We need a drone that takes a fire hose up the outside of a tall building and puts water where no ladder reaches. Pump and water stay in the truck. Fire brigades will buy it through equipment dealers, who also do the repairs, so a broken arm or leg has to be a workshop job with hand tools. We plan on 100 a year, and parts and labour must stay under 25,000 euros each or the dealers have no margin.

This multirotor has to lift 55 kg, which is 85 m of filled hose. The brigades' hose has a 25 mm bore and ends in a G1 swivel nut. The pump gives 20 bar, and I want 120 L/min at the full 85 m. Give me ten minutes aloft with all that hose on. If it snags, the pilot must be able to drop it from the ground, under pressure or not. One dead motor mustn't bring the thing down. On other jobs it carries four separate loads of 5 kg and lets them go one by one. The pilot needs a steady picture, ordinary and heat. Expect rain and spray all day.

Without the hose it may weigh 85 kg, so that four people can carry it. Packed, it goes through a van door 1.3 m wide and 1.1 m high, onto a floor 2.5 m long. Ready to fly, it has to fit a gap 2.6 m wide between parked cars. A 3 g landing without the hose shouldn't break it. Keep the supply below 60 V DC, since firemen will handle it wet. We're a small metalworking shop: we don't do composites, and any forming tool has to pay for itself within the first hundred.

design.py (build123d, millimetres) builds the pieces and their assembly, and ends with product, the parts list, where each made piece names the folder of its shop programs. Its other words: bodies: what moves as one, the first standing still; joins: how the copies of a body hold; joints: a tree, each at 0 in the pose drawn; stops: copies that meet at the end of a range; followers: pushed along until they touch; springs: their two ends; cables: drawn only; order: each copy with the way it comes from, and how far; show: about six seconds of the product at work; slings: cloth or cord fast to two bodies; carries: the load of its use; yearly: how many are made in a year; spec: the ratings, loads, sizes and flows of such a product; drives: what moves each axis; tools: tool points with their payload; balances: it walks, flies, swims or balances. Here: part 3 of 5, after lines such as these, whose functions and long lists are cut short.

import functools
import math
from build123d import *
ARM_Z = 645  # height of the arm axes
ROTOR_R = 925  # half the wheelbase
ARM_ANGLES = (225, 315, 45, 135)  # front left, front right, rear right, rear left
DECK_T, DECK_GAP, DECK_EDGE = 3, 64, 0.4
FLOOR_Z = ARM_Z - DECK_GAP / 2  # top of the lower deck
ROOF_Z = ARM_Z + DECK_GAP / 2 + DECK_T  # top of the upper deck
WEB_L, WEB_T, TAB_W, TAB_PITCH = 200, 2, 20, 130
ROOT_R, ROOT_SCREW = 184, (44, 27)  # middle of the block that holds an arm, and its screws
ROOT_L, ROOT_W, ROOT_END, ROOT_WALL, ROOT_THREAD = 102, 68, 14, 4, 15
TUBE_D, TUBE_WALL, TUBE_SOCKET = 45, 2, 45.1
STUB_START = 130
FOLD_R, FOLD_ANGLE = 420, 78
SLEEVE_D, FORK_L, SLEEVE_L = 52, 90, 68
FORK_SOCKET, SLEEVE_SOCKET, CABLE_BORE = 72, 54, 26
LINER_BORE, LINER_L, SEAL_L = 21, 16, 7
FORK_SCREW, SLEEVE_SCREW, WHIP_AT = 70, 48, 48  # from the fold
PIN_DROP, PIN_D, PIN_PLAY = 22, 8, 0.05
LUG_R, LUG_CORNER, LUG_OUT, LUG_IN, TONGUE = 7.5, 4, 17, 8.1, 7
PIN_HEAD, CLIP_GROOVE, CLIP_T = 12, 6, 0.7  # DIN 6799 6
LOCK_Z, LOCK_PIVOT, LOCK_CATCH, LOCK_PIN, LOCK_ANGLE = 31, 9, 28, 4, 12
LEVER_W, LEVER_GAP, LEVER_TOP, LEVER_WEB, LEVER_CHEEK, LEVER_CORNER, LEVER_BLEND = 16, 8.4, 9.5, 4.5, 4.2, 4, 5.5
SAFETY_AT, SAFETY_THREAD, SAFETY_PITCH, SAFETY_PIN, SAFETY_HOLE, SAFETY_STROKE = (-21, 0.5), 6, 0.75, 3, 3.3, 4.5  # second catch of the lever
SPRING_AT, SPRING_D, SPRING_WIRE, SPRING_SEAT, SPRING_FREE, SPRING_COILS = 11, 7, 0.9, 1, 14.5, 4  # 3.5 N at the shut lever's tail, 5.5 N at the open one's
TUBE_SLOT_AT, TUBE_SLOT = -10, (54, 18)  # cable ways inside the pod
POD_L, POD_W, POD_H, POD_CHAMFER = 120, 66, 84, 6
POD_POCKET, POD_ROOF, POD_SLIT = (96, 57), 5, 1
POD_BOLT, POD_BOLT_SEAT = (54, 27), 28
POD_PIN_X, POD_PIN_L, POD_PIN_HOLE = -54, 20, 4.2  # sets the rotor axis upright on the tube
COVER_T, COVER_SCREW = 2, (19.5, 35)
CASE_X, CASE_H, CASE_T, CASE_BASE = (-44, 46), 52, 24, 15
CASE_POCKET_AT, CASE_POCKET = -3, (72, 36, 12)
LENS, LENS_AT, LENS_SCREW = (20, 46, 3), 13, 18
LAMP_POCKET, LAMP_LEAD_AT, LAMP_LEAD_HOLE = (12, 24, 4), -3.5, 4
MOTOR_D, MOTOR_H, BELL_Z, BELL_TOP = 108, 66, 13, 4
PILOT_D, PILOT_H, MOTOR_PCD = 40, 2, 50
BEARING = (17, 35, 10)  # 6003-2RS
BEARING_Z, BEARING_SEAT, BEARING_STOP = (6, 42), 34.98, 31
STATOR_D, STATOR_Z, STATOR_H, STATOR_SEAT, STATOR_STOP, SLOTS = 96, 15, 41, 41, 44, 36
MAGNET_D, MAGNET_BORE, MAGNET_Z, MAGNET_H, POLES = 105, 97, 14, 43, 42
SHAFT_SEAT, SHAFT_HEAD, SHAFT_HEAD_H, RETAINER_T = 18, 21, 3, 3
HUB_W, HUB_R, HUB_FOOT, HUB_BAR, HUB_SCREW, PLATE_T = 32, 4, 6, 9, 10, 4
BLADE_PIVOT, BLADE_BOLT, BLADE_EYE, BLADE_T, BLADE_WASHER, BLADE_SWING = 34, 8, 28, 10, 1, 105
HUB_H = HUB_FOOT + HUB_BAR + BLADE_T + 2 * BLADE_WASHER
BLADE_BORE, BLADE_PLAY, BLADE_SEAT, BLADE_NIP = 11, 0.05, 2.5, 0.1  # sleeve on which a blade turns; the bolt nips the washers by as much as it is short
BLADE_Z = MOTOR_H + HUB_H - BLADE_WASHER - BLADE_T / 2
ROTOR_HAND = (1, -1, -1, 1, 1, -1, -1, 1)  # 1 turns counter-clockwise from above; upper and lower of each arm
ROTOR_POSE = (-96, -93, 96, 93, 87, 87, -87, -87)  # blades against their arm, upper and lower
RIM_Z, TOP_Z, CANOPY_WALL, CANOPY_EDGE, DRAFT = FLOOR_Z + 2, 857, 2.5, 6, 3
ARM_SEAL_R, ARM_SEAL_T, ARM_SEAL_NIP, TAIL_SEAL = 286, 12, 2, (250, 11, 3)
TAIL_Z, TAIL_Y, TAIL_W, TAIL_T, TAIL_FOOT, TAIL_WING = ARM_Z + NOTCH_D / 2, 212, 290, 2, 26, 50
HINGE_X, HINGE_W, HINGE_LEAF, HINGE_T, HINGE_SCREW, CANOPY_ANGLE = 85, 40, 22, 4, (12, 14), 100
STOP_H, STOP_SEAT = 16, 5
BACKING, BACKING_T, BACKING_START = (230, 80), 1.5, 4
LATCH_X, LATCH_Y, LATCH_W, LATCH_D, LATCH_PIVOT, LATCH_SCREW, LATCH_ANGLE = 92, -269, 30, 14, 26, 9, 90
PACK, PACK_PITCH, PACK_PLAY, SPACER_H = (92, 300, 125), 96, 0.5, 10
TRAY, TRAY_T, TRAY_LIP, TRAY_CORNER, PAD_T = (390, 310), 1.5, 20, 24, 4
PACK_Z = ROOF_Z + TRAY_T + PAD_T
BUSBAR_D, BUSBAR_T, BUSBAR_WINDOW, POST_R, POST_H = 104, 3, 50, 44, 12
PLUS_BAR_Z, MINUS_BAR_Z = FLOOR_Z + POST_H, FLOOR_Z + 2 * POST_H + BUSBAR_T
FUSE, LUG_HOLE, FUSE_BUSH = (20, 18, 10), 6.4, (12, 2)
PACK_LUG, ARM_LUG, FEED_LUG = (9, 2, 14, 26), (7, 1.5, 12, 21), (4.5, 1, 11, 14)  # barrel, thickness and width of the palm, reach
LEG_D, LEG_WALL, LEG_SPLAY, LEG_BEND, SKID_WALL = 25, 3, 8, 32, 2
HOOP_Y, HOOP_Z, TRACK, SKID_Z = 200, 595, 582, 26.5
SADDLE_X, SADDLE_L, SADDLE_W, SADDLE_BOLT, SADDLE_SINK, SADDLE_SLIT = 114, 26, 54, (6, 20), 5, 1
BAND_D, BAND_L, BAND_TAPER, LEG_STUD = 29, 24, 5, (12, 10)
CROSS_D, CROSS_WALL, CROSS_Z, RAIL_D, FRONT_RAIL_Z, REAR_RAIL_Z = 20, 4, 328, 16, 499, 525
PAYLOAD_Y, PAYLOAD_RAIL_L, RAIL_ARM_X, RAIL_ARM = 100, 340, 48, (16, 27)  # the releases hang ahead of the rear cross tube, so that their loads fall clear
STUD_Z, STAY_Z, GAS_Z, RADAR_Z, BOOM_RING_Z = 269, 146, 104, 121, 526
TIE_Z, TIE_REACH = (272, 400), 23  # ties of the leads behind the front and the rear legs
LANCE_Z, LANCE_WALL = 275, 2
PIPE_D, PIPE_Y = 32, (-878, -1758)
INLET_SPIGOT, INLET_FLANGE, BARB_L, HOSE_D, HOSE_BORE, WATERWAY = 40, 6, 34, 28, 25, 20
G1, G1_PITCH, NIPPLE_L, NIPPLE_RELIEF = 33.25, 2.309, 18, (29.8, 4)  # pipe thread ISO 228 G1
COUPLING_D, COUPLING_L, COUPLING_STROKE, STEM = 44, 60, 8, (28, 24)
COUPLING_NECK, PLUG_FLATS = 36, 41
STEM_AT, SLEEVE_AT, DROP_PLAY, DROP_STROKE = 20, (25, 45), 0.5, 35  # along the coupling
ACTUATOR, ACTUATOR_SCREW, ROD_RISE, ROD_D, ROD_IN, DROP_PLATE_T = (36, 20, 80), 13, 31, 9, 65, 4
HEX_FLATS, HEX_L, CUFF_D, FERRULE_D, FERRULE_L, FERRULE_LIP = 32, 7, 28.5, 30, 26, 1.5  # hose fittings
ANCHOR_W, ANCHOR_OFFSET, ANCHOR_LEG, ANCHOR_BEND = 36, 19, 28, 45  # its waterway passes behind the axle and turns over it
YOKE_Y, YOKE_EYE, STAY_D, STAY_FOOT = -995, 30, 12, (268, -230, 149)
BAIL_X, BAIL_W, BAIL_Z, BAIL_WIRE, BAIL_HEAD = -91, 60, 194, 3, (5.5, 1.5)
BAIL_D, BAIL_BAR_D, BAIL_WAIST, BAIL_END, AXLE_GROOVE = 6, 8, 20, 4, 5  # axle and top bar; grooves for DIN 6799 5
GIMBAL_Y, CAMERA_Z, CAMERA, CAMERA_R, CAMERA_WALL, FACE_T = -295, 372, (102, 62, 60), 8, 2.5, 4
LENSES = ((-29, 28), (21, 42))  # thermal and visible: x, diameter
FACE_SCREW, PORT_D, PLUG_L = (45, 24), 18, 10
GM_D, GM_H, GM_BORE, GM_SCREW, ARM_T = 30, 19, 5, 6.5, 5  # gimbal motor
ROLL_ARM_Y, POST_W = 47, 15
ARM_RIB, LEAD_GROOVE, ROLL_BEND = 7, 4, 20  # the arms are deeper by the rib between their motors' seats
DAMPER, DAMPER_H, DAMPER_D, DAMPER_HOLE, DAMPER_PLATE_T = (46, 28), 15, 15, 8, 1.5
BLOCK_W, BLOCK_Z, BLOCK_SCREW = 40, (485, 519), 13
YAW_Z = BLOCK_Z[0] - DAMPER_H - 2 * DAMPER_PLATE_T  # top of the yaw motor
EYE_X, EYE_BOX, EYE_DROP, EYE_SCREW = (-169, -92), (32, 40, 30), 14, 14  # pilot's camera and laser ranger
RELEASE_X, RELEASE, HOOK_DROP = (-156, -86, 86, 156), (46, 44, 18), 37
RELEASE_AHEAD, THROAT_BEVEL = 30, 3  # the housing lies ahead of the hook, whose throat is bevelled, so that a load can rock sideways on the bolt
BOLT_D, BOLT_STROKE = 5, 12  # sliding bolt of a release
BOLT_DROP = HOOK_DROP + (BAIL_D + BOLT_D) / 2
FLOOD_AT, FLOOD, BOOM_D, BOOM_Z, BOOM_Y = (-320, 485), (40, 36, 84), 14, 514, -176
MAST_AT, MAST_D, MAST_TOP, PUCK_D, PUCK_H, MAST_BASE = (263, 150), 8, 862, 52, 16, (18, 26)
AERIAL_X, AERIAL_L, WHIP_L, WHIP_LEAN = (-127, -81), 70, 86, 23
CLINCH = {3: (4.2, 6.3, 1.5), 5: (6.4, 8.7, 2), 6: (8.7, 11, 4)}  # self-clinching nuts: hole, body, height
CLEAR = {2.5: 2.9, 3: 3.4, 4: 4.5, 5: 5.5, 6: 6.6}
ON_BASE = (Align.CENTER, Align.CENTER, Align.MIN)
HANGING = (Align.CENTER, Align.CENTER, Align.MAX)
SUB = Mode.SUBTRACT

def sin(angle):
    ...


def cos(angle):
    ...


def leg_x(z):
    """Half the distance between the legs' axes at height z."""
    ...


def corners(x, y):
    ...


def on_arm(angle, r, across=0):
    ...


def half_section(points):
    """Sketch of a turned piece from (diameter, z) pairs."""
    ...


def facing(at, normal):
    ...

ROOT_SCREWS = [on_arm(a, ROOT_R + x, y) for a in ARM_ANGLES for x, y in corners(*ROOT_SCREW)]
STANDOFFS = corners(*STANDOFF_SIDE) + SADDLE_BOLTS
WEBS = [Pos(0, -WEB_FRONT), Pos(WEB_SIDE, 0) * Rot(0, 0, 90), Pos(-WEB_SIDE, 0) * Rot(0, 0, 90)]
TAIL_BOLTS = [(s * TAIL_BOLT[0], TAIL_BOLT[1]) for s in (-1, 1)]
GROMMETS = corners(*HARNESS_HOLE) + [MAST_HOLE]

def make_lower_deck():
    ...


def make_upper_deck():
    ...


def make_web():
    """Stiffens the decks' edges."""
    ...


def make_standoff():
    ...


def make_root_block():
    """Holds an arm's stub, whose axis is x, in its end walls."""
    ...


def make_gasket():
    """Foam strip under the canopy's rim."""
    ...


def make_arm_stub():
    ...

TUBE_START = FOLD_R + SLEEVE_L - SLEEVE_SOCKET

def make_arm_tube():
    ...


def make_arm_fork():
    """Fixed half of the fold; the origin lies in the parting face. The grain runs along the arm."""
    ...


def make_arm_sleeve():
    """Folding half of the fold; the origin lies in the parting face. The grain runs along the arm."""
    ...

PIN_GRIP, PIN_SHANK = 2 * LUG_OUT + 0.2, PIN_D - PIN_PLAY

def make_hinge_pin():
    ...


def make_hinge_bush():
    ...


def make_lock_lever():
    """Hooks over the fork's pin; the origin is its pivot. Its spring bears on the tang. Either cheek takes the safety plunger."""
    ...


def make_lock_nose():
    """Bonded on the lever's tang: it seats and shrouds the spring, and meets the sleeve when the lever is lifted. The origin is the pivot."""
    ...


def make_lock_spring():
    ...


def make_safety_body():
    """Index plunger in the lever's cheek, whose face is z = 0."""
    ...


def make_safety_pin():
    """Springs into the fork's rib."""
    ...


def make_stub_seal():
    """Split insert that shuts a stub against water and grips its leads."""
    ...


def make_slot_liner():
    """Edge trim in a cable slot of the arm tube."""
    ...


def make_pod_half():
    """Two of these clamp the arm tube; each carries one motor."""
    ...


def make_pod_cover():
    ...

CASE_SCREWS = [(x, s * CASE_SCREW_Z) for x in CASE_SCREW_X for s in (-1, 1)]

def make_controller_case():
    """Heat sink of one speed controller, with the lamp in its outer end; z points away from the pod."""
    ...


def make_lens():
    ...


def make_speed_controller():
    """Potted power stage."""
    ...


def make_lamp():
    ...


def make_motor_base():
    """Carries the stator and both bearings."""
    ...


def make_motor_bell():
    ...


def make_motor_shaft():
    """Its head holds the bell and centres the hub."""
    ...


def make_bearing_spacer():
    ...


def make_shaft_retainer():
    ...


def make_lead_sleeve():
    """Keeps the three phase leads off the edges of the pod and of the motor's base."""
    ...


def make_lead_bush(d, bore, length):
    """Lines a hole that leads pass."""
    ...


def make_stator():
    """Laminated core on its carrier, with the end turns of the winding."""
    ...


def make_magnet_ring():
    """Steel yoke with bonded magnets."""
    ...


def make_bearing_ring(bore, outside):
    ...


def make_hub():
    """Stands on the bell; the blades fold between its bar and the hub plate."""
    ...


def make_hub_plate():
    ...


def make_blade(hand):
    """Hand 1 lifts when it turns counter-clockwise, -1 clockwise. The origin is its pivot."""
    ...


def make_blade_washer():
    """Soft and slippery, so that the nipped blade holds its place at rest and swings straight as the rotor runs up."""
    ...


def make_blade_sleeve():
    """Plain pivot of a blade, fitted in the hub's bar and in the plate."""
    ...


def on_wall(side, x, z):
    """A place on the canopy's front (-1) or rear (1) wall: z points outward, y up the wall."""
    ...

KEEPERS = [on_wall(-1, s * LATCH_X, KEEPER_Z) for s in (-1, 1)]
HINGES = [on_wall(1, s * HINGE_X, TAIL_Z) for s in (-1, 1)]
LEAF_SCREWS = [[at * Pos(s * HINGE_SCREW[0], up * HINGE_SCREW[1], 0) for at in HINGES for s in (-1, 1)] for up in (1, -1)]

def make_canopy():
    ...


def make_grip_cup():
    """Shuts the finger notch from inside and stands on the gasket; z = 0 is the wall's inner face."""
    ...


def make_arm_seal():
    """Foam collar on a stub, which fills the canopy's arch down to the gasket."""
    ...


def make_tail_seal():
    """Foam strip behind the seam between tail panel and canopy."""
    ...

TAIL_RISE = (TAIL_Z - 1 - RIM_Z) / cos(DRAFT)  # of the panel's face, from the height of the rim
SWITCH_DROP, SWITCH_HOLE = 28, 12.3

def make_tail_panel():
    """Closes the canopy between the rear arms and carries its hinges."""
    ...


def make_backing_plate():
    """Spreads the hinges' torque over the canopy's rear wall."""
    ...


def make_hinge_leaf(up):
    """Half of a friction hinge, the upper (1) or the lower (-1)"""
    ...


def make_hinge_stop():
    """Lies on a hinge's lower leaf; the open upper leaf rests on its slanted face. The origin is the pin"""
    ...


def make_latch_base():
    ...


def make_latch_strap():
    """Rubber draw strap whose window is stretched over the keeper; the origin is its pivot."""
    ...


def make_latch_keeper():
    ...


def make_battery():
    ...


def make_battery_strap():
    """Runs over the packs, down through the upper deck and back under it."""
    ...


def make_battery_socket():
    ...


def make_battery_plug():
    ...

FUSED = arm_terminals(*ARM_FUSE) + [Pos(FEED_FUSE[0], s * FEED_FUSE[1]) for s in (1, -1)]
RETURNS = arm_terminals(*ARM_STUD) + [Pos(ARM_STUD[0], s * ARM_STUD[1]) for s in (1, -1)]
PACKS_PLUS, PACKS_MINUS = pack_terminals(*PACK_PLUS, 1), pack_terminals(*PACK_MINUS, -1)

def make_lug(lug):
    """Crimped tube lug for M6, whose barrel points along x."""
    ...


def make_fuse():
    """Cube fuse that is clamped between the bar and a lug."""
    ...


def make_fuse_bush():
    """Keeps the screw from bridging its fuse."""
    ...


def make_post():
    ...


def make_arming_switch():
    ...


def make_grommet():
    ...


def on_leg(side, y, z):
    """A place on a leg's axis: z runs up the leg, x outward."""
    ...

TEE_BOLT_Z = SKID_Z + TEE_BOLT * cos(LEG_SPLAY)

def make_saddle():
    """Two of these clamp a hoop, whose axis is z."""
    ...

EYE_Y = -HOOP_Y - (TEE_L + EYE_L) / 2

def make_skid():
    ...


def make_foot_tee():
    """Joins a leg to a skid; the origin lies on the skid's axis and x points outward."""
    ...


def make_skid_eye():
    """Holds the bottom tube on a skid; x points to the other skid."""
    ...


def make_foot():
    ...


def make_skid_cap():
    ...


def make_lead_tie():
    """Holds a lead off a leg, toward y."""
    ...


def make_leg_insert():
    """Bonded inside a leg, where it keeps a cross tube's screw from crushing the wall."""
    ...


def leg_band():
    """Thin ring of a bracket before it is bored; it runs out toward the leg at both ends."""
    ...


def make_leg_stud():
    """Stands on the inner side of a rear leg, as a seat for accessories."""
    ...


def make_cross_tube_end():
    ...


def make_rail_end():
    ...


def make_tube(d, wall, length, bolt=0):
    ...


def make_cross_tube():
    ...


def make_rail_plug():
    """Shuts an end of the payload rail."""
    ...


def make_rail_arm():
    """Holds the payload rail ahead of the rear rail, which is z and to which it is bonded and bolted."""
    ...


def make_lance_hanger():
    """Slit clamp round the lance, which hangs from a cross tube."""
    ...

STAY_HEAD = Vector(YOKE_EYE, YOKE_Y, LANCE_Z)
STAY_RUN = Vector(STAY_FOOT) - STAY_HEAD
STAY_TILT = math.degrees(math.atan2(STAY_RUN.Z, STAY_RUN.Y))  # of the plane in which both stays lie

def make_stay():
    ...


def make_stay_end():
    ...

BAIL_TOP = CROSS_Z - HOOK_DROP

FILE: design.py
def make_drop_bracket():
    """Clamped between the inlet's flange and the coupling."""
    with BuildPart() as bracket:
        with BuildSketch() as face:
            Circle(COUPLING_D / 2)
            Rectangle(COUPLING_D, ROD_RISE + ACTUATOR[1] / 2, align=(Align.CENTER, Align.MIN))
            fillet(face.vertices().group_by(Axis.Y)[-1], 5)
            Circle(G1 / 2 + 0.25, mode=SUB)
            with Locations((0, ROD_RISE)):
                Circle(ROD_D / 2 + 0.5, mode=SUB)
                with GridLocations(2 * ACTUATOR_SCREW, 0, 2, 1):
                    Circle(CLEAR[4] / 2, mode=SUB)
        extrude(amount=DROP_PLATE_T)
    return bracket.part


def make_drop_fork():
    """Screwed to the actuator's rod."""
    with BuildPart() as fork:
        with BuildSketch() as face:
            side, top = COUPLING_D / 2 + 5, ROD_RISE + 7
            Polygon((side, -6), (side, 20), (8, top), (-8, top), (-side, 20), (-side, -6), align=None)
            with Locations((0, -COUPLING_NECK / 2)):
                SlotCenterToCenter(COUPLING_NECK, COUPLING_NECK + 1, rotation=90, mode=SUB)
            fillet([v for v in face.vertices() if abs(v.Y) > 1], 2)
            with Locations((0, ROD_RISE)):
                Circle(CLEAR[5] / 2, mode=SUB)
        extrude(amount=DROP_PLATE_T)
    return fork.part


def make_drop_actuator():
    """Case with gear motor and lead screw."""
    with BuildPart() as case:
        with BuildSketch():
            RectangleRounded(*ACTUATOR[:2], 4)
        extrude(amount=-ACTUATOR[2])
        Hole(ROD_D / 2 + 0.03, ROD_IN)
        with GridLocations(2 * ACTUATOR_SCREW, 0, 2, 1):
            Hole(2, 10)  # M4
    return case.part


DROP_FORK_AT = SLEEVE_AT[0] - DROP_PLAY - DROP_PLATE_T
ROD_OUT = DROP_PLATE_T + DROP_FORK_AT


def make_drop_rod():
    with BuildPart() as rod:
        with Locations((0, 0, ROD_OUT)):
            Cylinder(ROD_D / 2, ROD_OUT + ROD_IN, align=HANGING)
            Hole(2.5, 10)  # M5
    return rod.part


def make_hose_ferrule():
    """Crimped round the hose, which begins at z = 0."""
    with BuildPart() as ferrule:
        revolve(half_section([(HOSE_BORE, -FERRULE_LIP), (FERRULE_D, -FERRULE_LIP), (FERRULE_D, FERRULE_L), (CUFF_D - 0.1, FERRULE_L), (CUFF_D - 0.1, 0), (HOSE_BORE, 0)]), Axis.Z)
    return ferrule.part


BAR_END, WIRE_L = BAIL_W / 2 + BAIL_END, BAIL_TOP - BAIL_Z + (BAIL_D + BAIL_BAR_D) / 2
CLIP_AT = ANCHOR_W / 2 + 0.5


def bail_rod(d):
    with BuildPart() as rod:
        Cylinder(d / 2, 2 * BAR_END)
        chamfer(rod.edges().filter_by(GeomType.CIRCLE), 0.5)
    return rod.part


def make_bail_bar():
    """Top of the bail: its waist lies and rocks on the release's bolt, and the two wires are screwed into its ends, so that they bear pull only."""
    with BuildPart() as bar:
        add(bail_rod(BAIL_BAR_D))
        with BuildSketch():
            Circle(BAIL_BAR_D / 2)
            Circle(BAIL_D / 2, mode=SUB)
        extrude(amount=BAIL_WAIST / 2, both=True, mode=SUB)
        with Locations(*[(0, 0, s * BAIL_W / 2) for s in (-1, 1)]):
            Cylinder(BAIL_WIRE / 2, BAIL_BAR_D + 2, rotation=(0, 90, 0), mode=SUB)  # M3
    return bar.part


def make_bail_axle():
    """Lies on the heads of the wires; the anchor swings on it between two clips."""
    with BuildPart() as axle:
        add(bail_rod(BAIL_D))
        with BuildSketch(*[Plane((0, 0, s * CLIP_AT), z_dir=(0, 0, s)) for s in (-1, 1)]):
            Circle(BAIL_D / 2)
            Circle(AXLE_GROOVE / 2, mode=SUB)
        extrude(amount=CLIP_T + 0.05, mode=SUB)
        with Locations(*[(0, 0, s * BAIL_W / 2) for s in (-1, 1)]):
            Cylinder(CLEAR[BAIL_WIRE] / 2, BAIL_D + 2, rotation=(0, 90, 0), mode=SUB)
    return axle.part


def make_bail_wire():
    """Headed like a spoke, with M3 at its upper end; z = 0 bears on the axle."""
    with BuildPart() as wire:
        Cylinder(BAIL_WIRE / 2, WIRE_L, align=ON_BASE)
        Cylinder(BAIL_HEAD[0] / 2, BAIL_HEAD[1], align=HANGING)
    return wire.part


def make_release():
    """Release whose bolt is drawn by a motor and screw, with its own clamp for a tube of 20, whose axis is x."""
    top = -CROSS_D / 2 - 3
    with BuildPart() as release:
        with Locations((0, -RELEASE_AHEAD, top)):
            Box(*RELEASE, align=HANGING)
        chamfer(release.edges().filter_by(Axis.Y), 3)
        with Locations((0, -RELEASE_AHEAD, top - 11)):
            Box(RELEASE[0] + 10, RELEASE[1] - 6, 3)
        Cylinder(CROSS_D / 2 + 3.5, 20, rotation=(0, 90, 0))
        with BuildSketch(Plane.YZ):
            with Locations((-3, 0)):
                Rectangle(22, BOLT_DROP + BOLT_D, align=(Align.CENTER, Align.MAX))
            with Locations((0, top - RELEASE[2])):
                Rectangle(BAIL_D + 1, 30, align=(Align.CENTER, Align.MAX), mode=SUB)
        extrude(amount=5, both=True)
        chamfer(release.edges().filter_by(Axis.Y).sort_by_distance((0, 0, top - RELEASE[2]))[:2], THROAT_BEVEL)
        with Locations((0, 0, -BOLT_DROP)):
            Cylinder(BOLT_D / 2 + 0.03, RELEASE[1], rotation=(90, 0, 0), mode=SUB)
        with Locations(Pos(12, 0, top - RELEASE[2] - 4) * Rot(0, 25, 0)):
            with Locations((0, -8, 0)):
                Box(26, 4, 3)  # hand lever
        Cylinder(CROSS_D / 2, 30, rotation=(0, 90, 0), mode=SUB)
    return release.part


def make_release_bolt():
    with BuildPart() as bolt:
        with Locations((0, -2.5, -BOLT_DROP)):
            Cylinder(BOLT_D / 2, 21, rotation=(90, 0, 0))
        chamfer(bolt.edges().filter_by(GeomType.CIRCLE), 0.5)
    return bolt.part


# ================================================================ gimbal
def make_gimbal_block():
    """Slit clamp on the front rail, which is x, with the arm that carries the dampers."""
    low, high = (z - FRONT_RAIL_Z for z in BLOCK_Z)
    reach = GIMBAL_Y + HOOP_Y
    with BuildPart() as block:
        with BuildSketch(Plane.YZ) as side:
            Polygon((reach - 20, low), (22, low), (22, 8), (10, 14), (reach + 8, high), (reach - 20, high), align=None)
            fillet(side.vertices(), 3)
            Circle(RAIL_D / 2, mode=SUB)
            Rectangle(30, 2, align=(Align.MIN, Align.CENTER), mode=SUB)
            with Locations((reach / 2 - 4, 1.5)):
                SlotOverall(56, 18, mode=SUB)
        extrude(amount=BLOCK_W / 2, both=True)
        with Locations(*[(s * BLOCK_SCREW, 15, high) for s in (-1, 1)]):
            CounterBoreHole(CLEAR[4] / 2, 4, high - 7)
        with Locations(*[(s * BLOCK_SCREW, reach, high) for s in (-1, 1)]):
            CounterBoreHole(CLEAR[3] / 2, 3.25, high - low - 6)
    return block.part


def make_damper_plate():
    """Used above and below the dampers."""
    with BuildPart() as plate:
        with BuildSketch() as plan:
            Circle(GM_D / 2 + 5)
            for x, y in corners(*DAMPER)[:2]:
                SlotCenterPoint((0, 0), (x, y), DAMPER_HOLE + 7)
            with Locations(*corners(*DAMPER)):
                Circle(DAMPER_HOLE / 2, mode=SUB)
            Circle(GM_BORE / 2 + 0.5, mode=SUB)
            with GridLocations(0, 2 * GM_SCREW, 1, 2):
                Circle(CLEAR[2.5] / 2, mode=SUB)
            with GridLocations(2 * BLOCK_SCREW, 0, 2, 1):
                Circle(CLEAR[3] / 2, mode=SUB)
        extrude(amount=DAMPER_PLATE_T)
    return plate.part


def make_damper():
    t, h = DAMPER_PLATE_T, DAMPER_H
    with BuildPart() as damper:
        with BuildSketch(Plane.XZ):
            with BuildLine():
                Polyline((5, 2), (5.5, 2), (5.5, 0), (DAMPER_HOLE / 2, 0), (DAMPER_HOLE / 2, -t), (5.5, -t), (5.5, -t - 2), (2, -t - 2), (2, h / 2))
                mirror(about=Plane.XZ.offset(-h / 2))
                ThreePointArc((5, 2), (DAMPER_D / 2, h / 2), (5, h - 2))
            make_face()
        revolve(axis=Axis.Z)
    return damper.part


GM_SPLIT = 9


def make_gimbal_stator():
    """Fixed half of a hollow-shaft gimbal motor, with its encoder; z = 0 is its mounting face."""
    with BuildPart() as stator:
        revolve(half_section([(GM_BORE, 0), (GM_D - 1, 0), (GM_D, 0.5), (GM_D, GM_SPLIT), (8, GM_SPLIT), (8, GM_H - 2), (GM_BORE, GM_H - 2)]), Axis.Z)
        with Locations(*[facing((0, s * GM_SCREW, 0), (0, 0, -1)) for s in (-1, 1)]):
            Hole(1.25, 6)
    return stator.part


def make_gimbal_rotor():
    with BuildPart() as rotor:
        revolve(half_section([(8.04, GM_SPLIT + 0.05), (12, GM_SPLIT + 0.05), (12, GM_SPLIT + 0.5), (GM_D, GM_SPLIT + 0.5), (GM_D, GM_H - 0.5), (GM_D - 1, GM_H), (GM_BORE, GM_H), (GM_BORE, GM_H - 1.9), (8.04, GM_H - 1.9)]), Axis.Z)
        with Locations(*[(0, s * GM_SCREW, GM_H) for s in (-1, 1)]):
            Hole(1.25, 6)
    return rotor.part


def motor_seat():
    """Holes of a gimbal motor's face."""
    with BuildSketch() as sketch:
        Circle(GM_BORE / 2)
        with GridLocations(0, 2 * GM_SCREW, 1, 2):
            Circle(CLEAR[2.5] / 2)
    return sketch.sketch


ROLL_FACE = ROLL_ARM_Y + ARM_T + GM_H  # back of the roll motor, from the camera's middle
YAW_FACE = YAW_Z - GM_H - CAMERA_Z  # underside of the yaw motor
PITCH_FACE = -CAMERA[0] / 2 - GM_H


def make_yaw_arm():
    """From the yaw motor to the roll motor; the origin is the camera's middle."""
    top, back = Plane.XY.offset(YAW_FACE), Plane.XZ.offset(-ROLL_FACE)
    with BuildPart() as arm:
        with BuildSketch(Plane.YZ):
            with BuildLine():
                outer = FilletPolyline((0, YAW_FACE + ARM_RIB), (ROLL_FACE + ARM_T, YAW_FACE + ARM_RIB), (ROLL_FACE + ARM_T, 0), radius=36)
                inner = FilletPolyline((0, YAW_FACE - ARM_T), (ROLL_FACE - ARM_RIB, YAW_FACE - ARM_T), (ROLL_FACE - ARM_RIB, 0), radius=32)
                Line(outer @ 0, inner @ 0)
                Line(outer @ 1, inner @ 1)
            make_face()
        extrude(amount=POST_W / 2, both=True)
        with BuildSketch(top, back):
            Circle(GM_D / 2 + 0.5)
        extrude(amount=ARM_RIB, mode=SUB)
        with BuildSketch(top, back):
            Circle(GM_D / 2)
        extrude(amount=-ARM_T)
        with BuildSketch(top, back):
            add(motor_seat())
        extrude(amount=-ARM_T, mode=SUB)
    return arm.part

def make_roll_arm():
    """From the roll motor to the pitch motor; the origin is the camera's middle. The leads are bedded in its groove, clear of the camera."""
    rear = ROLL_ARM_Y + ARM_T + ARM_RIB
    back = Plane.XZ.offset(-ROLL_ARM_Y - ARM_T)
    side = Plane((PITCH_FACE, 0, 0), x_dir=(0, -1, 0), z_dir=(-1, 0, 0))
    with BuildPart() as arm:
        with BuildSketch():
            with BuildLine():
                outer = FilletPolyline((0, rear), (PITCH_FACE - ARM_T, rear), (PITCH_FACE - ARM_T, 0), radius=ROLL_BEND + ARM_T + ARM_RIB)
                inner = FilletPolyline((0, ROLL_ARM_Y), (PITCH_FACE + ARM_RIB, ROLL_ARM_Y), (PITCH_FACE + ARM_RIB, 0), radius=ROLL_BEND)
                Line(outer @ 0, inner @ 0)
                Line(outer @ 1, inner @ 1)
            make_face()
        extrude(amount=11, both=True)
        with BuildSketch(back, side):
            Circle(GM_D / 2 + 0.5)
        extrude(amount=-ARM_RIB, mode=SUB)
        with BuildSketch(back, side):
            Circle(GM_D / 2)
        extrude(amount=ARM_T)
        with BuildSketch(Plane(inner @ 0, x_dir=(0, 1, 0), z_dir=inner % 0)):
            Rectangle(LEAD_GROOVE, LEAD_GROOVE)
        sweep(path=inner, mode=SUB)
        with BuildSketch(back, side):
            add(motor_seat())
        extrude(amount=ARM_T, mode=SUB)
    return arm.part


def make_camera_shell():
    """Open toward -y; the pitch motor's screws are reached through the port in its right side."""
    width, depth, height = CAMERA
    front = Plane.XZ.offset(depth / 2 - FACE_T)
    with BuildPart() as shell:
        with BuildSketch(front):
            RectangleRounded(width, height, CAMERA_R)
        extrude(amount=FACE_T - depth)
        fillet(shell.faces().sort_by(Axis.Y)[-1].edges(), 4)
        with BuildSketch(front):
            RectangleRounded(width - 2 * CAMERA_WALL, height - 2 * CAMERA_WALL, CAMERA_R - CAMERA_WALL)
            with Locations(*corners(*FACE_SCREW)):
                Circle(4.5, mode=SUB)
        extrude(amount=FACE_T - depth + CAMERA_WALL + 1, mode=SUB)
        with Locations(front):
            with Locations(*corners(*FACE_SCREW)):
                Hole(1.1, 9)
        with BuildSketch(Plane((-width / 2, 0, 0), x_dir=(0, 1, 0), z_dir=(1, 0, 0))):
            add(motor_seat())
        extrude(amount=CAMERA_WALL, mode=SUB)
        with Locations(facing((width / 2, 0, 0), (1, 0, 0))):
            Hole(PORT_D / 2, CAMERA_WALL + 1)
    return shell.part


def make_camera_face():
    with BuildPart() as face:
        with BuildSketch():
            RectangleRounded(CAMERA[0], CAMERA[2], CAMERA_R)
        extrude(amount=FACE_T)
        fillet(face.faces().sort_by(Axis.Z)[-1].edges(), 2)
        for x, d in LENSES:
            with Locations((x, 0, 0)):
                Cylinder(d / 2 + 2.5, FACE_T + 3, align=ON_BASE)
            with Locations((x, 0, FACE_T + 3)):
                CounterSinkHole(d / 2 + 0.1, d / 2 + 1.2, FACE_T + 3, 90)
        with Locations(*[(x, y, FACE_T) for x, y in corners(*FACE_SCREW)]):
            CounterBoreHole(1.6, 3, 1.5)
    return face.part


def make_camera_module(d, depth):
    """Lens barrel with its sensor behind it; z = 0 is the back of the face plate."""
    with BuildPart() as module:
        Box(d - 6, d - 6, depth, align=HANGING)
        Cylinder(d / 2 + 1, 6, align=HANGING)
        revolve(half_section([(0, 0), (d, 0), (d, FACE_T + 1), (d - 5, FACE_T + 1), (d - 8, FACE_T - 2), (0, FACE_T - 1)]), Axis.Z)
    return module.part


CAMERA_PLUG = [(0, -PLUG_L), (PORT_D - 1.2, -PLUG_L), (PORT_D - 0.2, 0.5 - PLUG_L), (PORT_D - 0.2, 0), (PORT_D + 3, 0), (PORT_D + 3, 5.5), (PORT_D + 2, 6), (0, 6)]


def make_camera_plug():
    """Shuts the port, and balances the pitch motor about the roll axis."""
    with BuildPart() as plug:
        revolve(half_section(CAMERA_PLUG), Axis.Z)
    return plug.part


# ================================================================ accessories
def make_rail_clip():
    """Slit ring on the front rail, which is x; its two screws go on into the sensor under it."""
    with BuildPart() as clip:
        with BuildSketch(Plane.YZ):
            Circle(RAIL_D / 2 + 3)
            with Locations((0, -EYE_DROP)):
                Rectangle(2 * EYE_SCREW + 10, EYE_DROP + 5, align=(Align.CENTER, Align.MIN))
            Circle(RAIL_D / 2, mode=SUB)
            Rectangle(30, 1.5, align=(Align.MIN, Align.CENTER), mode=SUB)
        extrude(amount=6, both=True)
        with Locations((0, 0, -EYE_DROP)):
            Box(EYE_BOX[0] + 8, 2 * EYE_SCREW + 10, 2.5, align=ON_BASE)
        with Locations(*[(0, s * EYE_SCREW, 5) for s in (-1, 1)]):
            Hole(CLEAR[3] / 2)
    return clip.part


def make_sensor_box(lens):
    with BuildPart() as box:
        Box(*EYE_BOX, align=HANGING)
        fillet(box.edges().filter_by(Axis.Y), 3)
        with Locations(facing((0, -EYE_BOX[1] / 2, -EYE_BOX[2] / 2), (0, -1, 0))):
            CounterSinkHole(lens / 2, lens / 2 + 2, 3, 90)
        with GridLocations(0, 2 * EYE_SCREW, 1, 2):
            Hole(1.5, 8)
    return box.part


BOOM_X = (-round(leg_x(BOOM_Z)) - 4, FLOOD_AT[0] + FLOOD[0] / 2)


def make_boom_bracket():
    """Ring on the left front leg with a socket for the floodlight's boom; the origin lies on the leg's axis."""
    leg = Rot(0, LEG_SPLAY, 0)
    socket = Vector(BOOM_X[0] + leg_x(BOOM_RING_Z), BOOM_Y + HOOP_Y, BOOM_Z - BOOM_RING_Z)
    with BuildPart() as bracket:
        with Locations(leg):
            add(leg_band())
            with Locations((0, 8, -BAND_L / 2)):
                Box(16, 14, 14, align=(Align.CENTER, Align.MIN, Align.MIN))
        with Locations(facing(socket + Vector(12, 0, 0), (-1, 0, 0))):
            Cylinder(BOOM_D / 2 + 2, 28, align=ON_BASE)
        with Locations(facing(socket, (-1, 0, 0))):
            Cylinder(BOOM_D / 2 + 0.1, 30, align=ON_BASE, mode=SUB)
        with Locations(leg):
            Cylinder(LEG_D / 2 + 0.15, 3 * BAND_L, mode=SUB)
            Cylinder(CLEAR[4] / 2, BAND_D + 2, rotation=(0, 90, 0), mode=SUB)
    return bracket.part


def make_boom():
    return make_tube(BOOM_D, 1.5, BOOM_X[0] - BOOM_X[1])


def make_floodlight():
    knuckle_at = (FLOOD[0] / 2, 0, BOOM_Z - FLOOD_AT[1])
    with BuildPart() as light:
        Box(*FLOOD)
        fillet(light.edges().filter_by(Axis.Y), 4)
        with Locations(Plane.XZ.offset(FLOOD[1] / 2)):
            with GridLocations(0, 14, 1, 5):
                CounterSinkHole(2, 4, 2.5, 90)
        with Locations(facing(knuckle_at, (1, 0, 0))):
            Cylinder(BOOM_D / 2 + 3, 22, align=ON_BASE)
            Cylinder(BOOM_D / 2, 22, align=ON_BASE, mode=SUB)
        with Locations(Pos(knuckle_at) * Pos(12, 0, -12)):
            Cylinder(4, 26, rotation=(90, 0, 0))  # clamp screw
    return light.part


def make_gas_sensor():
    """Box with its aerial, on a stalk that is screwed to a leg; the origin lies on the leg's axis."""
    with BuildPart() as sensor:
        with Locations((38, 0, 7)):
            Box(30, 26, 40)
        fillet(sensor.edges().filter_by(Axis.Y), 2)
        with Locations((38, 0, 27)):
            Cylinder(4.5, 12, align=ON_BASE)
            Cylinder(2, 36, align=ON_BASE)
        with Locations(Rot(0, 90 - LEG_SPLAY, 0) * Pos(0, 0, LEG_D / 2)):
            Cylinder(6, 14, align=ON_BASE)
            Cylinder(2.5, 13, align=ON_BASE, mode=SUB)
    return sensor.part


def make_radar():
    with BuildPart() as radar:
        with Locations((-10, -LEG_D / 2 - 11, 0)):
            Box(34, 22, 42)
        fillet(radar.edges().filter_by(Axis.Y), 3)
        with Locations(facing((0, -LEG_D / 2, 0), (0, 1, 0))):
            Hole(2.5, 13)
    return radar.part


MAST_FOOT = [(MAST_BASE[0], 0), (MAST_BASE[0], 4), (12, 8), (12, MAST_BASE[1] - 0.5), (11, MAST_BASE[1])]
MAST_STUD = [(7.6, -11), (10, -9.8), (10, -2.5), (7.6, -2.5), (7.6, 0)]
MAST_SEAT = 6


def make_mast_base():
    with BuildPart() as base:
        revolve(half_section(MAST_STUD + MAST_FOOT + [(MAST_D + 0.1, MAST_BASE[1]), (MAST_D + 0.1, MAST_SEAT), (4, MAST_SEAT), (4, -11)]), Axis.Z)
    return base.part


def make_mast():
    return make_tube(MAST_D, 2, MAST_TOP - FLOOR_Z - MAST_SEAT)


def make_receiver():
    with BuildPart() as puck:
        Cylinder(PUCK_D / 2, PUCK_H, align=ON_BASE)
        fillet(puck.edges().filter_by(GeomType.CIRCLE), 4)
        Cone(6, 10, 14, align=HANGING)
        Cylinder(MAST_D / 2 + 0.05, 14, align=HANGING, mode=SUB)
    return puck.part


def make_aerial():
    with BuildPart() as aerial:
        revolve(half_section([(0, 8), (5, 8), (5, 0), (9, 0), (9, -8), (5, -12), (5, 1 - AERIAL_L), (3, -AERIAL_L), (0, -AERIAL_L)]), Axis.Z)
    return aerial.part


def make_whip():
    """Aerial with an M5 stud and a knuckle, which leans it toward x."""
    with BuildPart() as whip:
        Cylinder(2.5, 6, align=ON_BASE)
        Cylinder(4.5, 5, align=HANGING)
        with Locations(Pos(0, 0, -4) * Rot(0, -WHIP_LEAN, 0)):
            Cylinder(3, WHIP_L, align=HANGING)
    return whip.part


# ================================================================ standard parts
HEADS = {"ISO4762": {2.5: (4.5, 2.5), 3: (5.5, 3), 4: (7, 4), 5: (8.5, 5), 6: (10, 6)}, "ISO7380": {2.5: (4.7, 1.3), 3: (5.7, 1.65), 4: (7.6, 2.2), 5: (9.5, 2.75), 6: (10.5, 3.3), 8: (14, 4.4)}, "TAPPING": {2.9: (5.5, 2.4)}}
NUTS = {"ISO10511": {3: (5.5, 2.4, 4), 4: (7, 3.2, 5), 5: (8, 4.7, 6.2)}, "ISO4035": {5: (8, 2.7, 2.7), 8: (13, 4, 4), 10: (16, 5, 5), 12: (18, 6, 6)}}


@functools.cache
def make_screw(name):
    kind, size = name.split()[:2]
    d, length = map(float, size.lstrip("M").split("x"))
    across, high = HEADS[kind][d]
    head = [(across, 0.9 * high), (0.9 * across, high)] if kind == "ISO4762" else [(across, 0.2 * high), (0.8 * across, 0.6 * high), (0.45 * across + 0.2 * d, high)]
    tip = [(0, -length), (0.2 * d, -length), (d, 0.8 * d - length)] if kind == "TAPPING" else [(0, -length), (0.78 * d, -length), (d, 0.12 * d - length)]
    with BuildPart() as screw:
        revolve(half_section(tip + [(d, 0), (across, 0)] + head + [(0, high)]), Axis.Z)
        with BuildSketch(Plane.XY.offset(high)):
            RegularPolygon((0.4 if kind == "ISO4762" else 0.3) * d, 6, major_radius=False)
        extrude(amount=-0.55 * high, mode=SUB)
    return screw.part


@functools.cache
def make_nut(name):
    kind, size = name.split()
    d = float(size.lstrip("M").split("x")[0])
    flats, body, high = NUTS[kind][d]
    with BuildPart() as nut:
        with BuildSketch():
            RegularPolygon(flats / 2, 6, major_radius=False)
        extrude(amount=body)
        Cylinder(0.45 * flats, high, align=ON_BASE)
        Hole(d / 2)
    return nut.part


def make_dowel(length):
    with BuildPart() as dowel:
        Cylinder(LOCK_PIN / 2, length, align=ON_BASE)
        chamfer(dowel.edges().filter_by(GeomType.CIRCLE), 0.4)
    return dowel.part


def make_clinch_nut(d):
    hole, body, high = CLINCH[d]
    with BuildPart() as nut:
        Cylinder(body / 2, high, align=ON_BASE)
        Cylinder(hole / 2, 0.9, align=HANGING)
        Hole(d / 2)
    return nut.part


def make_e_clip(groove):
    with BuildPart() as clip:
        with BuildSketch():
            Circle(groove / 2 + 3)
            Circle(groove / 2, mode=SUB)
            Rectangle(7, groove - 0.8, align=(Align.MIN, Align.CENTER), mode=SUB)
        extrude(amount=CLIP_T)
    return clip.part


# ================================================================ places
FLIP = Rot(180, 0, 0)
SIDES = (-1, 1)
ARMS = [Pos(0, 0, ARM_Z) * Rot(0, 0, a) for a in ARM_ANGLES]
ROOTS = [arm * Pos(ROOT_R, 0, 0) for arm in ARMS]
FOLDS = [arm * Pos(FOLD_R, 0, 0) for arm in ARMS]
PINS = [fold * Pos(0, 0, -PIN_DROP) * Rot(-90, 0, 0) for fold in FOLDS]  # z along the hinge pin
LOCKS = [fold * Pos(LOCK_PIVOT, 0, LOCK_Z) for fold in FOLDS]
SAFETIES = [lock * facing((SAFETY_AT[0], s * LEVER_W / 2, SAFETY_AT[1]), (0, s, 0)) for lock, s in zip(LOCKS, (-1, 1, 1, -1))]  # behind each lever
PORTS = [fold * facing((x, 0, s * SLEEVE_D / 2), (0, 0, s)) for fold in FOLDS for x in (-FORK_SCREW, SLEEVE_SCREW) for s in SIDES]  # of each fork, then of its sleeve
PODS = [arm * Pos(ROTOR_R, 0, 0) for arm in ARMS]
COVERS = [pod * Plane.YZ.offset(POD_L / 2).location for pod in PODS]
HALVES = [pod * Rot(turn, 0, 0) for pod in PODS for turn in (0, 180)]  # upper, lower of each pod
CASES = [half * Pos(0, POD_W / 2, 0) * Rot(-90, 0, 0) for half in HALVES]
LAMPS = [case * Plane((CASE_X[1], 0, LENS_AT), x_dir=(0, 0, 1), z_dir=(1, 0, 0)).location for case in CASES]
BLUE, RED = (0, 3, 4, 7), (1, 2, 5, 6)  # lenses toward front and rear, and toward the sides
MOTORS = [half * Pos(0, 0, POD_H / 2) for half in HALVES]
ROTORS = [motor * Rot(0, 0, -pose if m % 2 else pose) for m, (motor, pose) in enumerate(zip(MOTORS, ROTOR_POSE))]
HUB_TOP = MOTOR_H + HUB_H + PLATE_T
PIVOTS = [rotor * Rot(0, 0, turn) * Pos(BLADE_PIVOT, 0, BLADE_Z) for rotor in ROTORS for turn in (0, 180)]
BLADE_SEATS = [at * Rot(180 * (b // 2 % 2), 0, 0) for b, at in enumerate(PIVOTS)]  # z up under the lower motors too
CCW_BLADES, CW_BLADES = ([b for b in range(16) if ROTOR_HAND[b // 2] == hand] for hand in (1, -1))
UNDER_Z = FLOOR_Z - DECK_T
PACKS = [Pos((k - 1.5) * PACK_PITCH, 0, PACK_Z) for k in range(4)]
TAIL = on_wall(1, 0, RIM_Z)
SWITCH = TAIL * Pos(0, TAIL_RISE - SWITCH_DROP, 0)
FUSES = [Pos(0, 0, PLUS_BAR_Z + BUSBAR_T) * at for at in FUSED]
FUSE_TOPS = [at * Pos(0, 0, FUSE[2]) for at in FUSES]
BOLTED = [Pos(0, 0, MINUS_BAR_Z + BUSBAR_T) * at for at in RETURNS + PACKS_MINUS] + [Pos(0, 0, PLUS_BAR_Z + BUSBAR_T) * at for at in PACKS_PLUS]
LUG_SIZES = [ARM_LUG] * 8 + [FEED_LUG] * 2 + [PACK_LUG] * 8  # at each of these terminals, and on each fuse
LATCHES = [Pos(s * LATCH_X, LATCH_Y, FLOOR_Z) for s in SIDES]

LEGS = [(s, y) for y in (-HOOP_Y, HOOP_Y) for s in SIDES]
CROSSINGS = [(-HOOP_Y, FRONT_RAIL_Z), (HOOP_Y, REAR_RAIL_Z), (-HOOP_Y, CROSS_Z), (HOOP_Y, CROSS_Z)]
CROSS_JOINTS = [on_leg(s, y, z) for y, z in CROSSINGS for s in SIDES]
TUBE_ENDS = [at * Rot(0, LEG_SPLAY - 90, 0) * Rot(0, 0, 180) for at in CROSS_JOINTS]
STUDS = [on_leg(s, HOOP_Y, STUD_Z) for s in SIDES]
SENSOR_SEATS = [on_leg(1, -HOOP_Y, GAS_Z) * Rot(0, 0, 180), on_leg(1, HOOP_Y, RADAR_Z) * Rot(0, 0, 90)]
RINGS = [on_leg(-1, -HOOP_Y, BOOM_RING_Z), on_leg(-1, -HOOP_Y, STAY_Z), on_leg(1, -HOOP_Y, STAY_Z)]
TEES = [Pos(s * TRACK / 2, y, SKID_Z) * Rot(0, 0, 0 if s > 0 else 180) for s, y in LEGS]
SKIDS = [Pos(s * TRACK / 2, 0, SKID_Z) for s in SIDES]
EYES = [skid * Pos(0, EYE_Y, 0) * Rot(0, 0, 180 if s > 0 else 0) for s, skid in zip(SIDES, SKIDS)]
SADDLES = [Pos(s * SADDLE_X, y, HOOP_Z) * Rot(0, 0, 0 if s > 0 else 180) * Rot(turn, 0, 0) * Plane.YZ.location for s, y in LEGS for turn in (0, 180)]  # upper, lower
TIES = [on_leg(s, y, z) * Rot(0, 0, 180 if s * y > 0 else 0) for z, legs in zip(TIE_Z, (LEGS[:2], LEGS[2:])) for s, y in legs]
OUTWARD = Rot(0, 90, 0)  # turns z to a leg's x
# bolts with nuts through printed rings and tees: the middle of the tube, z toward the head
LEG_BOLTS = [at * OUTWARD for at in RINGS + [on_leg(s, y, TEE_BOLT_Z) for s, y in LEGS]]
RING_BOLTS = [at * OUTWARD for at in TEES] + [eye * FLIP for eye in EYES]
RELEASES = [Pos(x, PAYLOAD_Y, REAR_RAIL_Z) for x in RELEASE_X] + [Pos(BAIL_X, HOOP_Y, CROSS_Z)]
EYE_CLIPS = [Pos(x, -HOOP_Y, FRONT_RAIL_Z) for x in EYE_X]


def on_lance(y):
    """A place on the lance's axis: z runs forward, y up."""
    return Pos(0, y, LANCE_Z) * Rot(90, 0, 0)


def across(y, z):
    return Pos(0, y, z) * Rot(0, 90, 0)


HANGERS = [on_lance(s * HOOP_Y) for s in SIDES]
NOSE = on_lance(PIPE_Y[1])
RAIL_ARMS = [Pos(s * RAIL_ARM_X, HOOP_Y, REAR_RAIL_Z) for s in SIDES]
YOKE = Pos(0, YOKE_Y, LANCE_Z)
STAY_NORMAL = Vector(0, -sin(STAY_TILT), cos(STAY_TILT))
STAYS = [Plane((s * STAY_HEAD.X, STAY_HEAD.Y, STAY_HEAD.Z), x_dir=STAY_NORMAL, z_dir=(s * STAY_RUN.X, STAY_RUN.Y, STAY_RUN.Z)).location for s in SIDES]
STAY_ENDS = [at for stay in STAYS for at in (stay, stay * Pos(0, 0, STAY_RUN.length) * FLIP)]
HEAD = Pos(0, GIMBAL_Y, CAMERA_Z)
FACE = HEAD * Plane.XZ.offset(CAMERA[1] / 2 - FACE_T).location
GIMBAL_MOTORS = [Pos(0, GIMBAL_Y, YAW_Z) * FLIP, HEAD * Plane.XZ.offset(-ROLL_FACE).location, HEAD * Plane((PITCH_FACE, 0, 0), x_dir=(0, 1, 0), z_dir=(1, 0, 0)).location]
BLOCK_CLAMP = [Pos(s * BLOCK_SCREW, 15 - HOOP_Y, FRONT_RAIL_Z) for s in SIDES]

# Screws are of class 10.9. Each that has no nylon-insert nut is set with medium threadlocker.
SCREWS = {
    "Root screw": "ISO7380 M6x16", "Stub screw": "ISO7380 M4x16", "Deck screw": "ISO7380 M5x12", "Unit screw": "ISO7380 M4x10", "Board screw": "ISO7380 M4x8", "Socket screw": "ISO7380 M3x6", "Tail bolt": "ISO7380 M4x12",
    "Fork screw": "ISO7380 M3x6", "Sleeve screw": "ISO7380 M3x6", "Blanking screw": "ISO7380 M5x6", "Pod bolt": "ISO4762 M4x40", "Cover screw": "ISO7380 M3x8", "Case screw": "ISO4762 M3x20",
    "Lens screw": "ISO7380 M3x8", "Motor screw": "ISO4762 M5x16", "Retainer screw": "ISO7380 M6x12", "Hub screw": "ISO7380 M4x40", "Blade bolt": "ISO7380 M8x30", "Keeper screw": "ISO7380 M3x6",
    "Leaf screw": "ISO7380 M3x8", "Hinge screw": "ISO7380 M3x14", "Saddle screw": "ISO4762 M5x20", "Saddle bolt": "ISO4762 M5x40", "Tube end screw": "ISO7380 M5x40", "Stud screw": "ISO7380 M5x35", "Sensor screw": "ISO7380 M5x35",
    "Leg bolt": "ISO7380 M4x35", "Ring bolt": "ISO7380 M5x45", "Hanger bolt": "ISO4762 M4x35", "Pinch screw": "ISO4762 M4x20", "Yoke bolt": "ISO4762 M4x20", "Stay bolt": "ISO4762 M4x16", "Lock screw": "ISO4762 M4x6",
    "Block bolt": "ISO4762 M4x30", "Plate bolt": "ISO4762 M3x12", "Gimbal screw": "ISO4762 M2.5x10", "Short gimbal screw": "ISO4762 M2.5x6", "Face screw": "TAPPING 2.9x9.5", "Clip screw": "ISO4762 M3x25",
    "Port screw": "ISO7380 M3x3 A2", "Fuse screw": "ISO7380 M5x20", "Terminal screw": "ISO7380 M6x10", "Rail bolt": "ISO7380 M4x35", "Actuator screw": "ISO7380 M4x12", "Rod screw": "ISO7380 M5x12",
}
NUT_SIZES = {
    "Switch nut": "ISO4035 M12x0.75", "Post nut": "ISO10511 M4", "Tail nut": "ISO10511 M4", "Leg nut": "ISO10511 M4", "Ring nut": "ISO10511 M5", "Hanger nut": "ISO10511 M4",
    "Yoke nut": "ISO10511 M4", "Stay nut": "ISO10511 M4", "Block nut": "ISO10511 M4", "Plate nut": "ISO10511 M3", "Aerial nut": "ISO4035 M5", "Mast nut": "ISO4035 M10", "Blade nut": "ISO4035 M8", "Rail nut": "ISO10511 M4",
}

if __name__ == "__main__":
    screw = {name: make_screw(size) for name, size in SCREWS.items()}
    nut = {name: make_nut(size) for name, size in NUT_SIZES.items()}
    web, standoff, root, stub, tube, fork, sleeve = make_web(), make_standoff(), make_root_block(), make_arm_stub(), make_arm_tube(), make_arm_fork(), make_arm_sleeve()
    pin, bush, e_clip, lever, spring, dowel = make_hinge_pin(), make_hinge_bush(), make_e_clip(CLIP_GROOVE), make_lock_lever(), make_lock_spring(), make_dowel(LEVER_W)
    half, cover, case, lens, controller, lamp = make_pod_half(), make_pod_cover(), make_controller_case(), make_lens(), make_speed_controller(), make_lamp()
    base, bell, shaft, spacer, retainer, stator, magnets = make_motor_base(), make_motor_bell(), make_motor_shaft(), make_bearing_spacer(), make_shaft_retainer(), make_stator(), make_magnet_ring()
    inner, outer = make_bearing_ring(BEARING[0], 22.8), make_bearing_ring(23.2, BEARING[1])
    hub, hub_plate, ccw_blade, cw_blade, washer = make_hub(), make_hub_plate(), make_blade(1), make_blade(-1), make_blade_washer()
    moving_leaf, fixed_leaf, latch_base, latch_strap, keeper = make_hinge_leaf(1), make_hinge_leaf(-1), make_latch_base(), make_latch_strap(), make_latch_keeper()
    hinge_stop, release_bolt, lead_sleeve, lamp_bush = make_hinge_stop(), make_release_bolt(), make_lead_sleeve(), make_lead_bush(LAMP_LEAD_HOLE + 0.2, 2, 9)
    battery, strap, socket, plug, post, grommet = make_battery(), make_battery_strap(), make_battery_socket(), make_battery_plug(), make_post(), make_grommet()
    fuse, fuse_bush, fuse_nut, terminal_nut, arm_lug, feed_lug, pack_lug = make_fuse(), make_fuse_bush(), make_clinch_nut(5), make_clinch_nut(6), make_lug(ARM_LUG), make_lug(FEED_LUG), make_lug(PACK_LUG)
    safety_body, safety_pin, stub_seal, arm_seal, slot_liner = make_safety_body(), make_safety_pin(), make_stub_seal(), make_arm_seal(), make_slot_liner()
    fold_liner, blade_sleeve, rail_arm, leg_stud = make_lead_bush(CABLE_BORE - 0.1, LINER_BORE, LINER_L), make_blade_sleeve(), make_rail_arm(), make_leg_stud()
    saddle, skid, tee, eye, foot, cap, leg_insert = make_saddle(), make_skid(), make_foot_tee(), make_skid_eye(), make_foot(), make_skid_cap(), make_leg_insert()
    tube_end, rail_end, cross_tube, hanger, stay, stay_end = make_cross_tube_end(), make_rail_end(), make_cross_tube(), make_lance_hanger(), make_stay(), make_stay_end()
    release, ferrule, rail_clip, aerial, whip = make_release(), make_hose_ferrule(), make_rail_clip(), make_aerial(), make_whip()
    lock_nose, bail_wire, axle_clip = make_lock_nose(), make_bail_wire(), make_e_clip(AXLE_GROOVE)
    pod_pin, clinch_nut, lead_tie, rail_plug = make_dowel(POD_PIN_L), make_clinch_nut(3), make_lead_tie(), make_rail_plug()
    damper_plate, damper, gimbal_stator, gimbal_rotor = make_damper_plate(), make_damper(), make_gimbal_stator(), make_gimbal_rotor()

    assembly = Compound(children=[
        Pos(0, 0, UNDER_Z) * make_lower_deck(),  # Lower deck-1
        Pos(0, 0, ROOF_Z - DECK_T) * make_upper_deck(),  # Upper deck-1
        *[at * Pos(0, WEB_T / 2, ARM_Z) * Rot(90, 0, 0) * web for at in WEBS],  # Web
        *[Pos(x, y, FLOOR_Z) * standoff for x, y in STANDOFFS],  # Standoff
        *[Pos(x, y, UNDER_Z) * FLIP * screw["Deck screw"] for x, y in STANDOFFS[:4]],  # Deck screw
        *[Pos(x, y, ROOF_Z + TRAY_T * (k < 4)) * screw["Deck screw"] for k, (x, y) in enumerate(STANDOFFS)],  # Deck screw
        *[at * root for at in ROOTS],  # Root block
        *[at * facing((-ROOT_SCREW[0], ROOT_W / 2, 0), (0, 1, 0)) * screw["Stub screw"] for at in ROOTS],  # Stub screw
        *[Pos(x, y, 0) * seat * screw["Root screw"] for seat in (Pos(0, 0, UNDER_Z) * FLIP, Pos(0, 0, ROOF_Z)) for x, y in ROOT_SCREWS],  # Root screw
        *[Pos(x, y, UNDER_Z) * grommet for x, y in GROMMETS],  # Grommet
        Pos(0, 0, FLOOR_Z) * make_gasket(),  # Gasket-1

        *[arm * Pos(STUB_START, 0, 0) * stub for arm in ARMS],  # Arm stub
        *[at * fork for at in FOLDS],  # Arm fork
        *[at * sleeve for at in FOLDS],  # Arm sleeve
        *[arm * Pos(TUBE_START, 0, 0) * tube for arm in ARMS],  # Arm tube
        *[at * facing((-FORK_SCREW, s * SLEEVE_D / 2, 0), (0, s, 0)) * screw["Fork screw"] for at in FOLDS for s in SIDES],  # Fork screw
        *[at * facing((SLEEVE_SCREW, s * SLEEVE_D / 2, 0), (0, s, 0)) * screw["Sleeve screw"] for at in FOLDS for s in SIDES],  # Sleeve screw
        *[at * screw["Port screw"] for at in PORTS],  # Port screw
        *[at * Plane.YZ.offset(x).location * fold_liner for at in FOLDS for x in (-LINER_L, 0)],  # Fold liner
        *[arm * Plane.YZ.offset(STUB_START).location * stub_seal for arm in ARMS],  # Stub seal
        *[arm * Plane.YZ.offset(ARM_SEAL_R).location * arm_seal for arm in ARMS],  # Arm seal
        *[at * Pos(TUBE_SLOT_AT, TUBE_D / 2 - 5.5, 0) * Rot(-90, 0, 0) * slot_liner for at in HALVES],  # Slot liner
        *[at * Pos(-WHIP_AT, 0, -SLEEVE_D / 2) * FLIP * screw["Blanking screw"] for at in FOLDS[2:]],  # Blanking screw
        *[at * Pos(-WHIP_AT, 0, -SLEEVE_D / 2) * Rot(0, 0, s * 45) * whip for s, at in zip(SIDES, FOLDS)],  # Whip aerial
        *[at * Pos(0, 0, LUG_OUT) * pin for at in PINS],  # Hinge pin
        *[at * Pos(0, 0, LUG_OUT - PIN_GRIP - CLIP_T) * Rot(0, 0, -90) * e_clip for at in PINS],  # Pin clip
        *[at * Rot(turn, 0, 0) * Pos(0, 0, TONGUE) * bush for at in PINS for turn in (180, 0)],  # Hinge bush
        *[at * lever for at in LOCKS],  # Lock lever
        *[at * lock_nose for at in LOCKS],  # Lock nose
        *[at * Pos(0, LEVER_W / 2, 0) * Rot(90, 0, 0) * dowel for at in LOCKS],  # Lock pivot
        *[at * Pos(-LOCK_CATCH, LEVER_W / 2, LOCK_Z) * Rot(90, 0, 0) * dowel for at in FOLDS],  # Lock catch
        *[at * Pos(LOCK_PIVOT + SPRING_AT, 0, SLEEVE_D / 2 - SPRING_SEAT) * spring for at in FOLDS],  # Lock spring
        *[at * safety_body for at in SAFETIES],  # Safety plunger
        *[at * safety_pin for at in SAFETIES],  # Safety pin

        *[at * half for at in HALVES],  # Pod half
        *[at * Pos(s * POD_BOLT[0], POD_BOLT[1], POD_BOLT_SEAT) * screw["Pod bolt"] for at in HALVES for s in SIDES],  # Pod bolt
        *[at * Pos(POD_PIN_X, 0, TUBE_D / 2 - TUBE_WALL) * pod_pin for at in HALVES],  # Pod pin
        *[at * cover for at in COVERS],  # Pod cover
        *[at * Pos(x, y, COVER_T) * screw["Cover screw"] for at in COVERS for x, y in corners(*COVER_SCREW)],  # Cover screw
        *[at * case for at in CASES],  # Controller case
        *[at * Pos(x, y, CASE_BASE) * screw["Case screw"] for at in CASES for x, y in CASE_SCREWS],  # Case screw

        *[at * Pos(CASE_POCKET_AT, 0, 0) * controller for at in CASES],  # Speed controller
        *[at * Pos(0, 0, -LAMP_POCKET[2]) * lamp for at in LAMPS],  # Lamp
        *[at * Pos(LAMP_LEAD_AT, 0, -LAMP_POCKET[2]) * FLIP * lamp_bush for at in LAMPS],  # Lamp bush
        *[LAMPS[m] * lens for m in BLUE],  # Blue lens
        *[LAMPS[m] * lens for m in RED],  # Red lens
        *[at * Pos(0, s * LENS_SCREW, LENS[2]) * screw["Lens screw"] for at in LAMPS for s in SIDES],  # Lens screw

        *[at * base for at in MOTORS],  # Motor base
        *[at * Pos(*on_arm(a, MOTOR_PCD / 2), -POD_ROOF) * FLIP * screw["Motor screw"] for at in MOTORS for a in (45, 135, 225, 315)],  # Motor screw
        *[at * lead_sleeve for at in MOTORS],  # Lead sleeve
        *[at * Pos(0, 0, STATOR_Z) * stator for at in MOTORS],  # Stator
        *[at * Pos(0, 0, z) * outer for at in MOTORS for z in BEARING_Z],  # Bearing outer ring
        *[at * Pos(0, 0, z) * inner for at in ROTORS for z in BEARING_Z],  # Bearing inner ring
        *[at * Pos(0, 0, BEARING_Z[0] + BEARING[2]) * spacer for at in ROTORS],  # Bearing spacer
        *[at * shaft for at in ROTORS],  # Motor shaft
        *[at * bell for at in ROTORS],  # Motor bell
        *[at * Pos(0, 0, MAGNET_Z) * magnets for at in ROTORS],  # Magnet ring
        *[at * Pos(0, 0, BEARING_Z[0] - RETAINER_T) * retainer for at in ROTORS],  # Shaft retainer
        *[at * Pos(0, 0, BEARING_Z[0] - RETAINER_T) * FLIP * screw["Retainer screw"] for at in ROTORS],  # Retainer screw
        *[at * Pos(0, 0, MOTOR_H) * hub for at in ROTORS],  # Hub
        *[at * Pos(0, 0, HUB_TOP - PLATE_T) * hub_plate for at in ROTORS],  # Hub plate
        *[at * Pos(x, y, HUB_TOP) * screw["Hub screw"] for at in ROTORS for x, y in corners(HUB_SCREW, HUB_SCREW)],  # Hub screw
        *[BLADE_SEATS[b] * ccw_blade for b in CCW_BLADES],  # CCW blade
        *[BLADE_SEATS[b] * cw_blade for b in CW_BLADES],  # CW blade
        *[at * Pos(0, 0, z) * washer for at in PIVOTS for z in (-BLADE_T / 2 - BLADE_WASHER, BLADE_T / 2)],  # Blade washer
        *[at * Pos(0, 0, -BLADE_T / 2 - BLADE_WASHER - BLADE_SEAT) * blade_sleeve for at in PIVOTS],  # Blade sleeve
        *[at * Pos(0, 0, HUB_TOP - BLADE_Z) * screw["Blade bolt"] for at in PIVOTS],  # Blade bolt
        *[at * Pos(0, 0, MOTOR_H + HUB_FOOT - BLADE_Z) * FLIP * nut["Blade nut"] for at in PIVOTS],  # Blade nut

        Location() * make_canopy(),  # Canopy-1
        TAIL * make_tail_panel(),  # Tail panel-1
        TAIL * Pos(0, TAIL_RISE - 1, -TAIL_T - TAIL_SEAL[2]) * make_tail_seal(),  # Tail seal-1
        on_wall(-1, 0, RIM_Z) * Pos(0, 0, -CANOPY_WALL) * make_grip_cup(),  # Grip cup-1
        *[Pos(x, y, UNDER_Z) * FLIP * screw["Tail bolt"] for x, y in TAIL_BOLTS],  # Tail bolt
        *[Pos(x, y, FLOOR_Z + TAIL_T) * nut["Tail nut"] for x, y in TAIL_BOLTS],  # Tail nut
        SWITCH * make_arming_switch(),  # Arming switch-1
        SWITCH * Pos(0, 0, -TAIL_T) * FLIP * nut["Switch nut"],  # Switch nut-1
        *[at * moving_leaf for at in HINGES],  # Moving hinge leaf
        *[at * fixed_leaf for at in HINGES],  # Fixed hinge leaf
        on_wall(1, 0, TAIL_Z) * Pos(0, 0, -CANOPY_WALL - BACKING_T) * make_backing_plate(),  # Backing plate-1
        *[at * Pos(0, 0, -CANOPY_WALL - BACKING_T) * FLIP * screw["Leaf screw"] for at in LEAF_SCREWS[0]],  # Leaf screw
        *[at * Pos(0, 0, -TAIL_T) * FLIP * clinch_nut for at in LEAF_SCREWS[1]],  # Hinge nut
        *[at * Pos(0, 0, HINGE_T) * hinge_stop for at in HINGES],  # Hinge stop
        *[at * Pos(0, 0, HINGE_T + STOP_SEAT) * screw["Hinge screw"] for at in LEAF_SCREWS[1]],  # Hinge screw
        *[at * latch_base for at in LATCHES],  # Latch base
        *[at * Pos(0, 0, LATCH_PIVOT) * latch_strap for at in LATCHES],  # Latch strap
        *[at * keeper for at in KEEPERS],  # Latch keeper
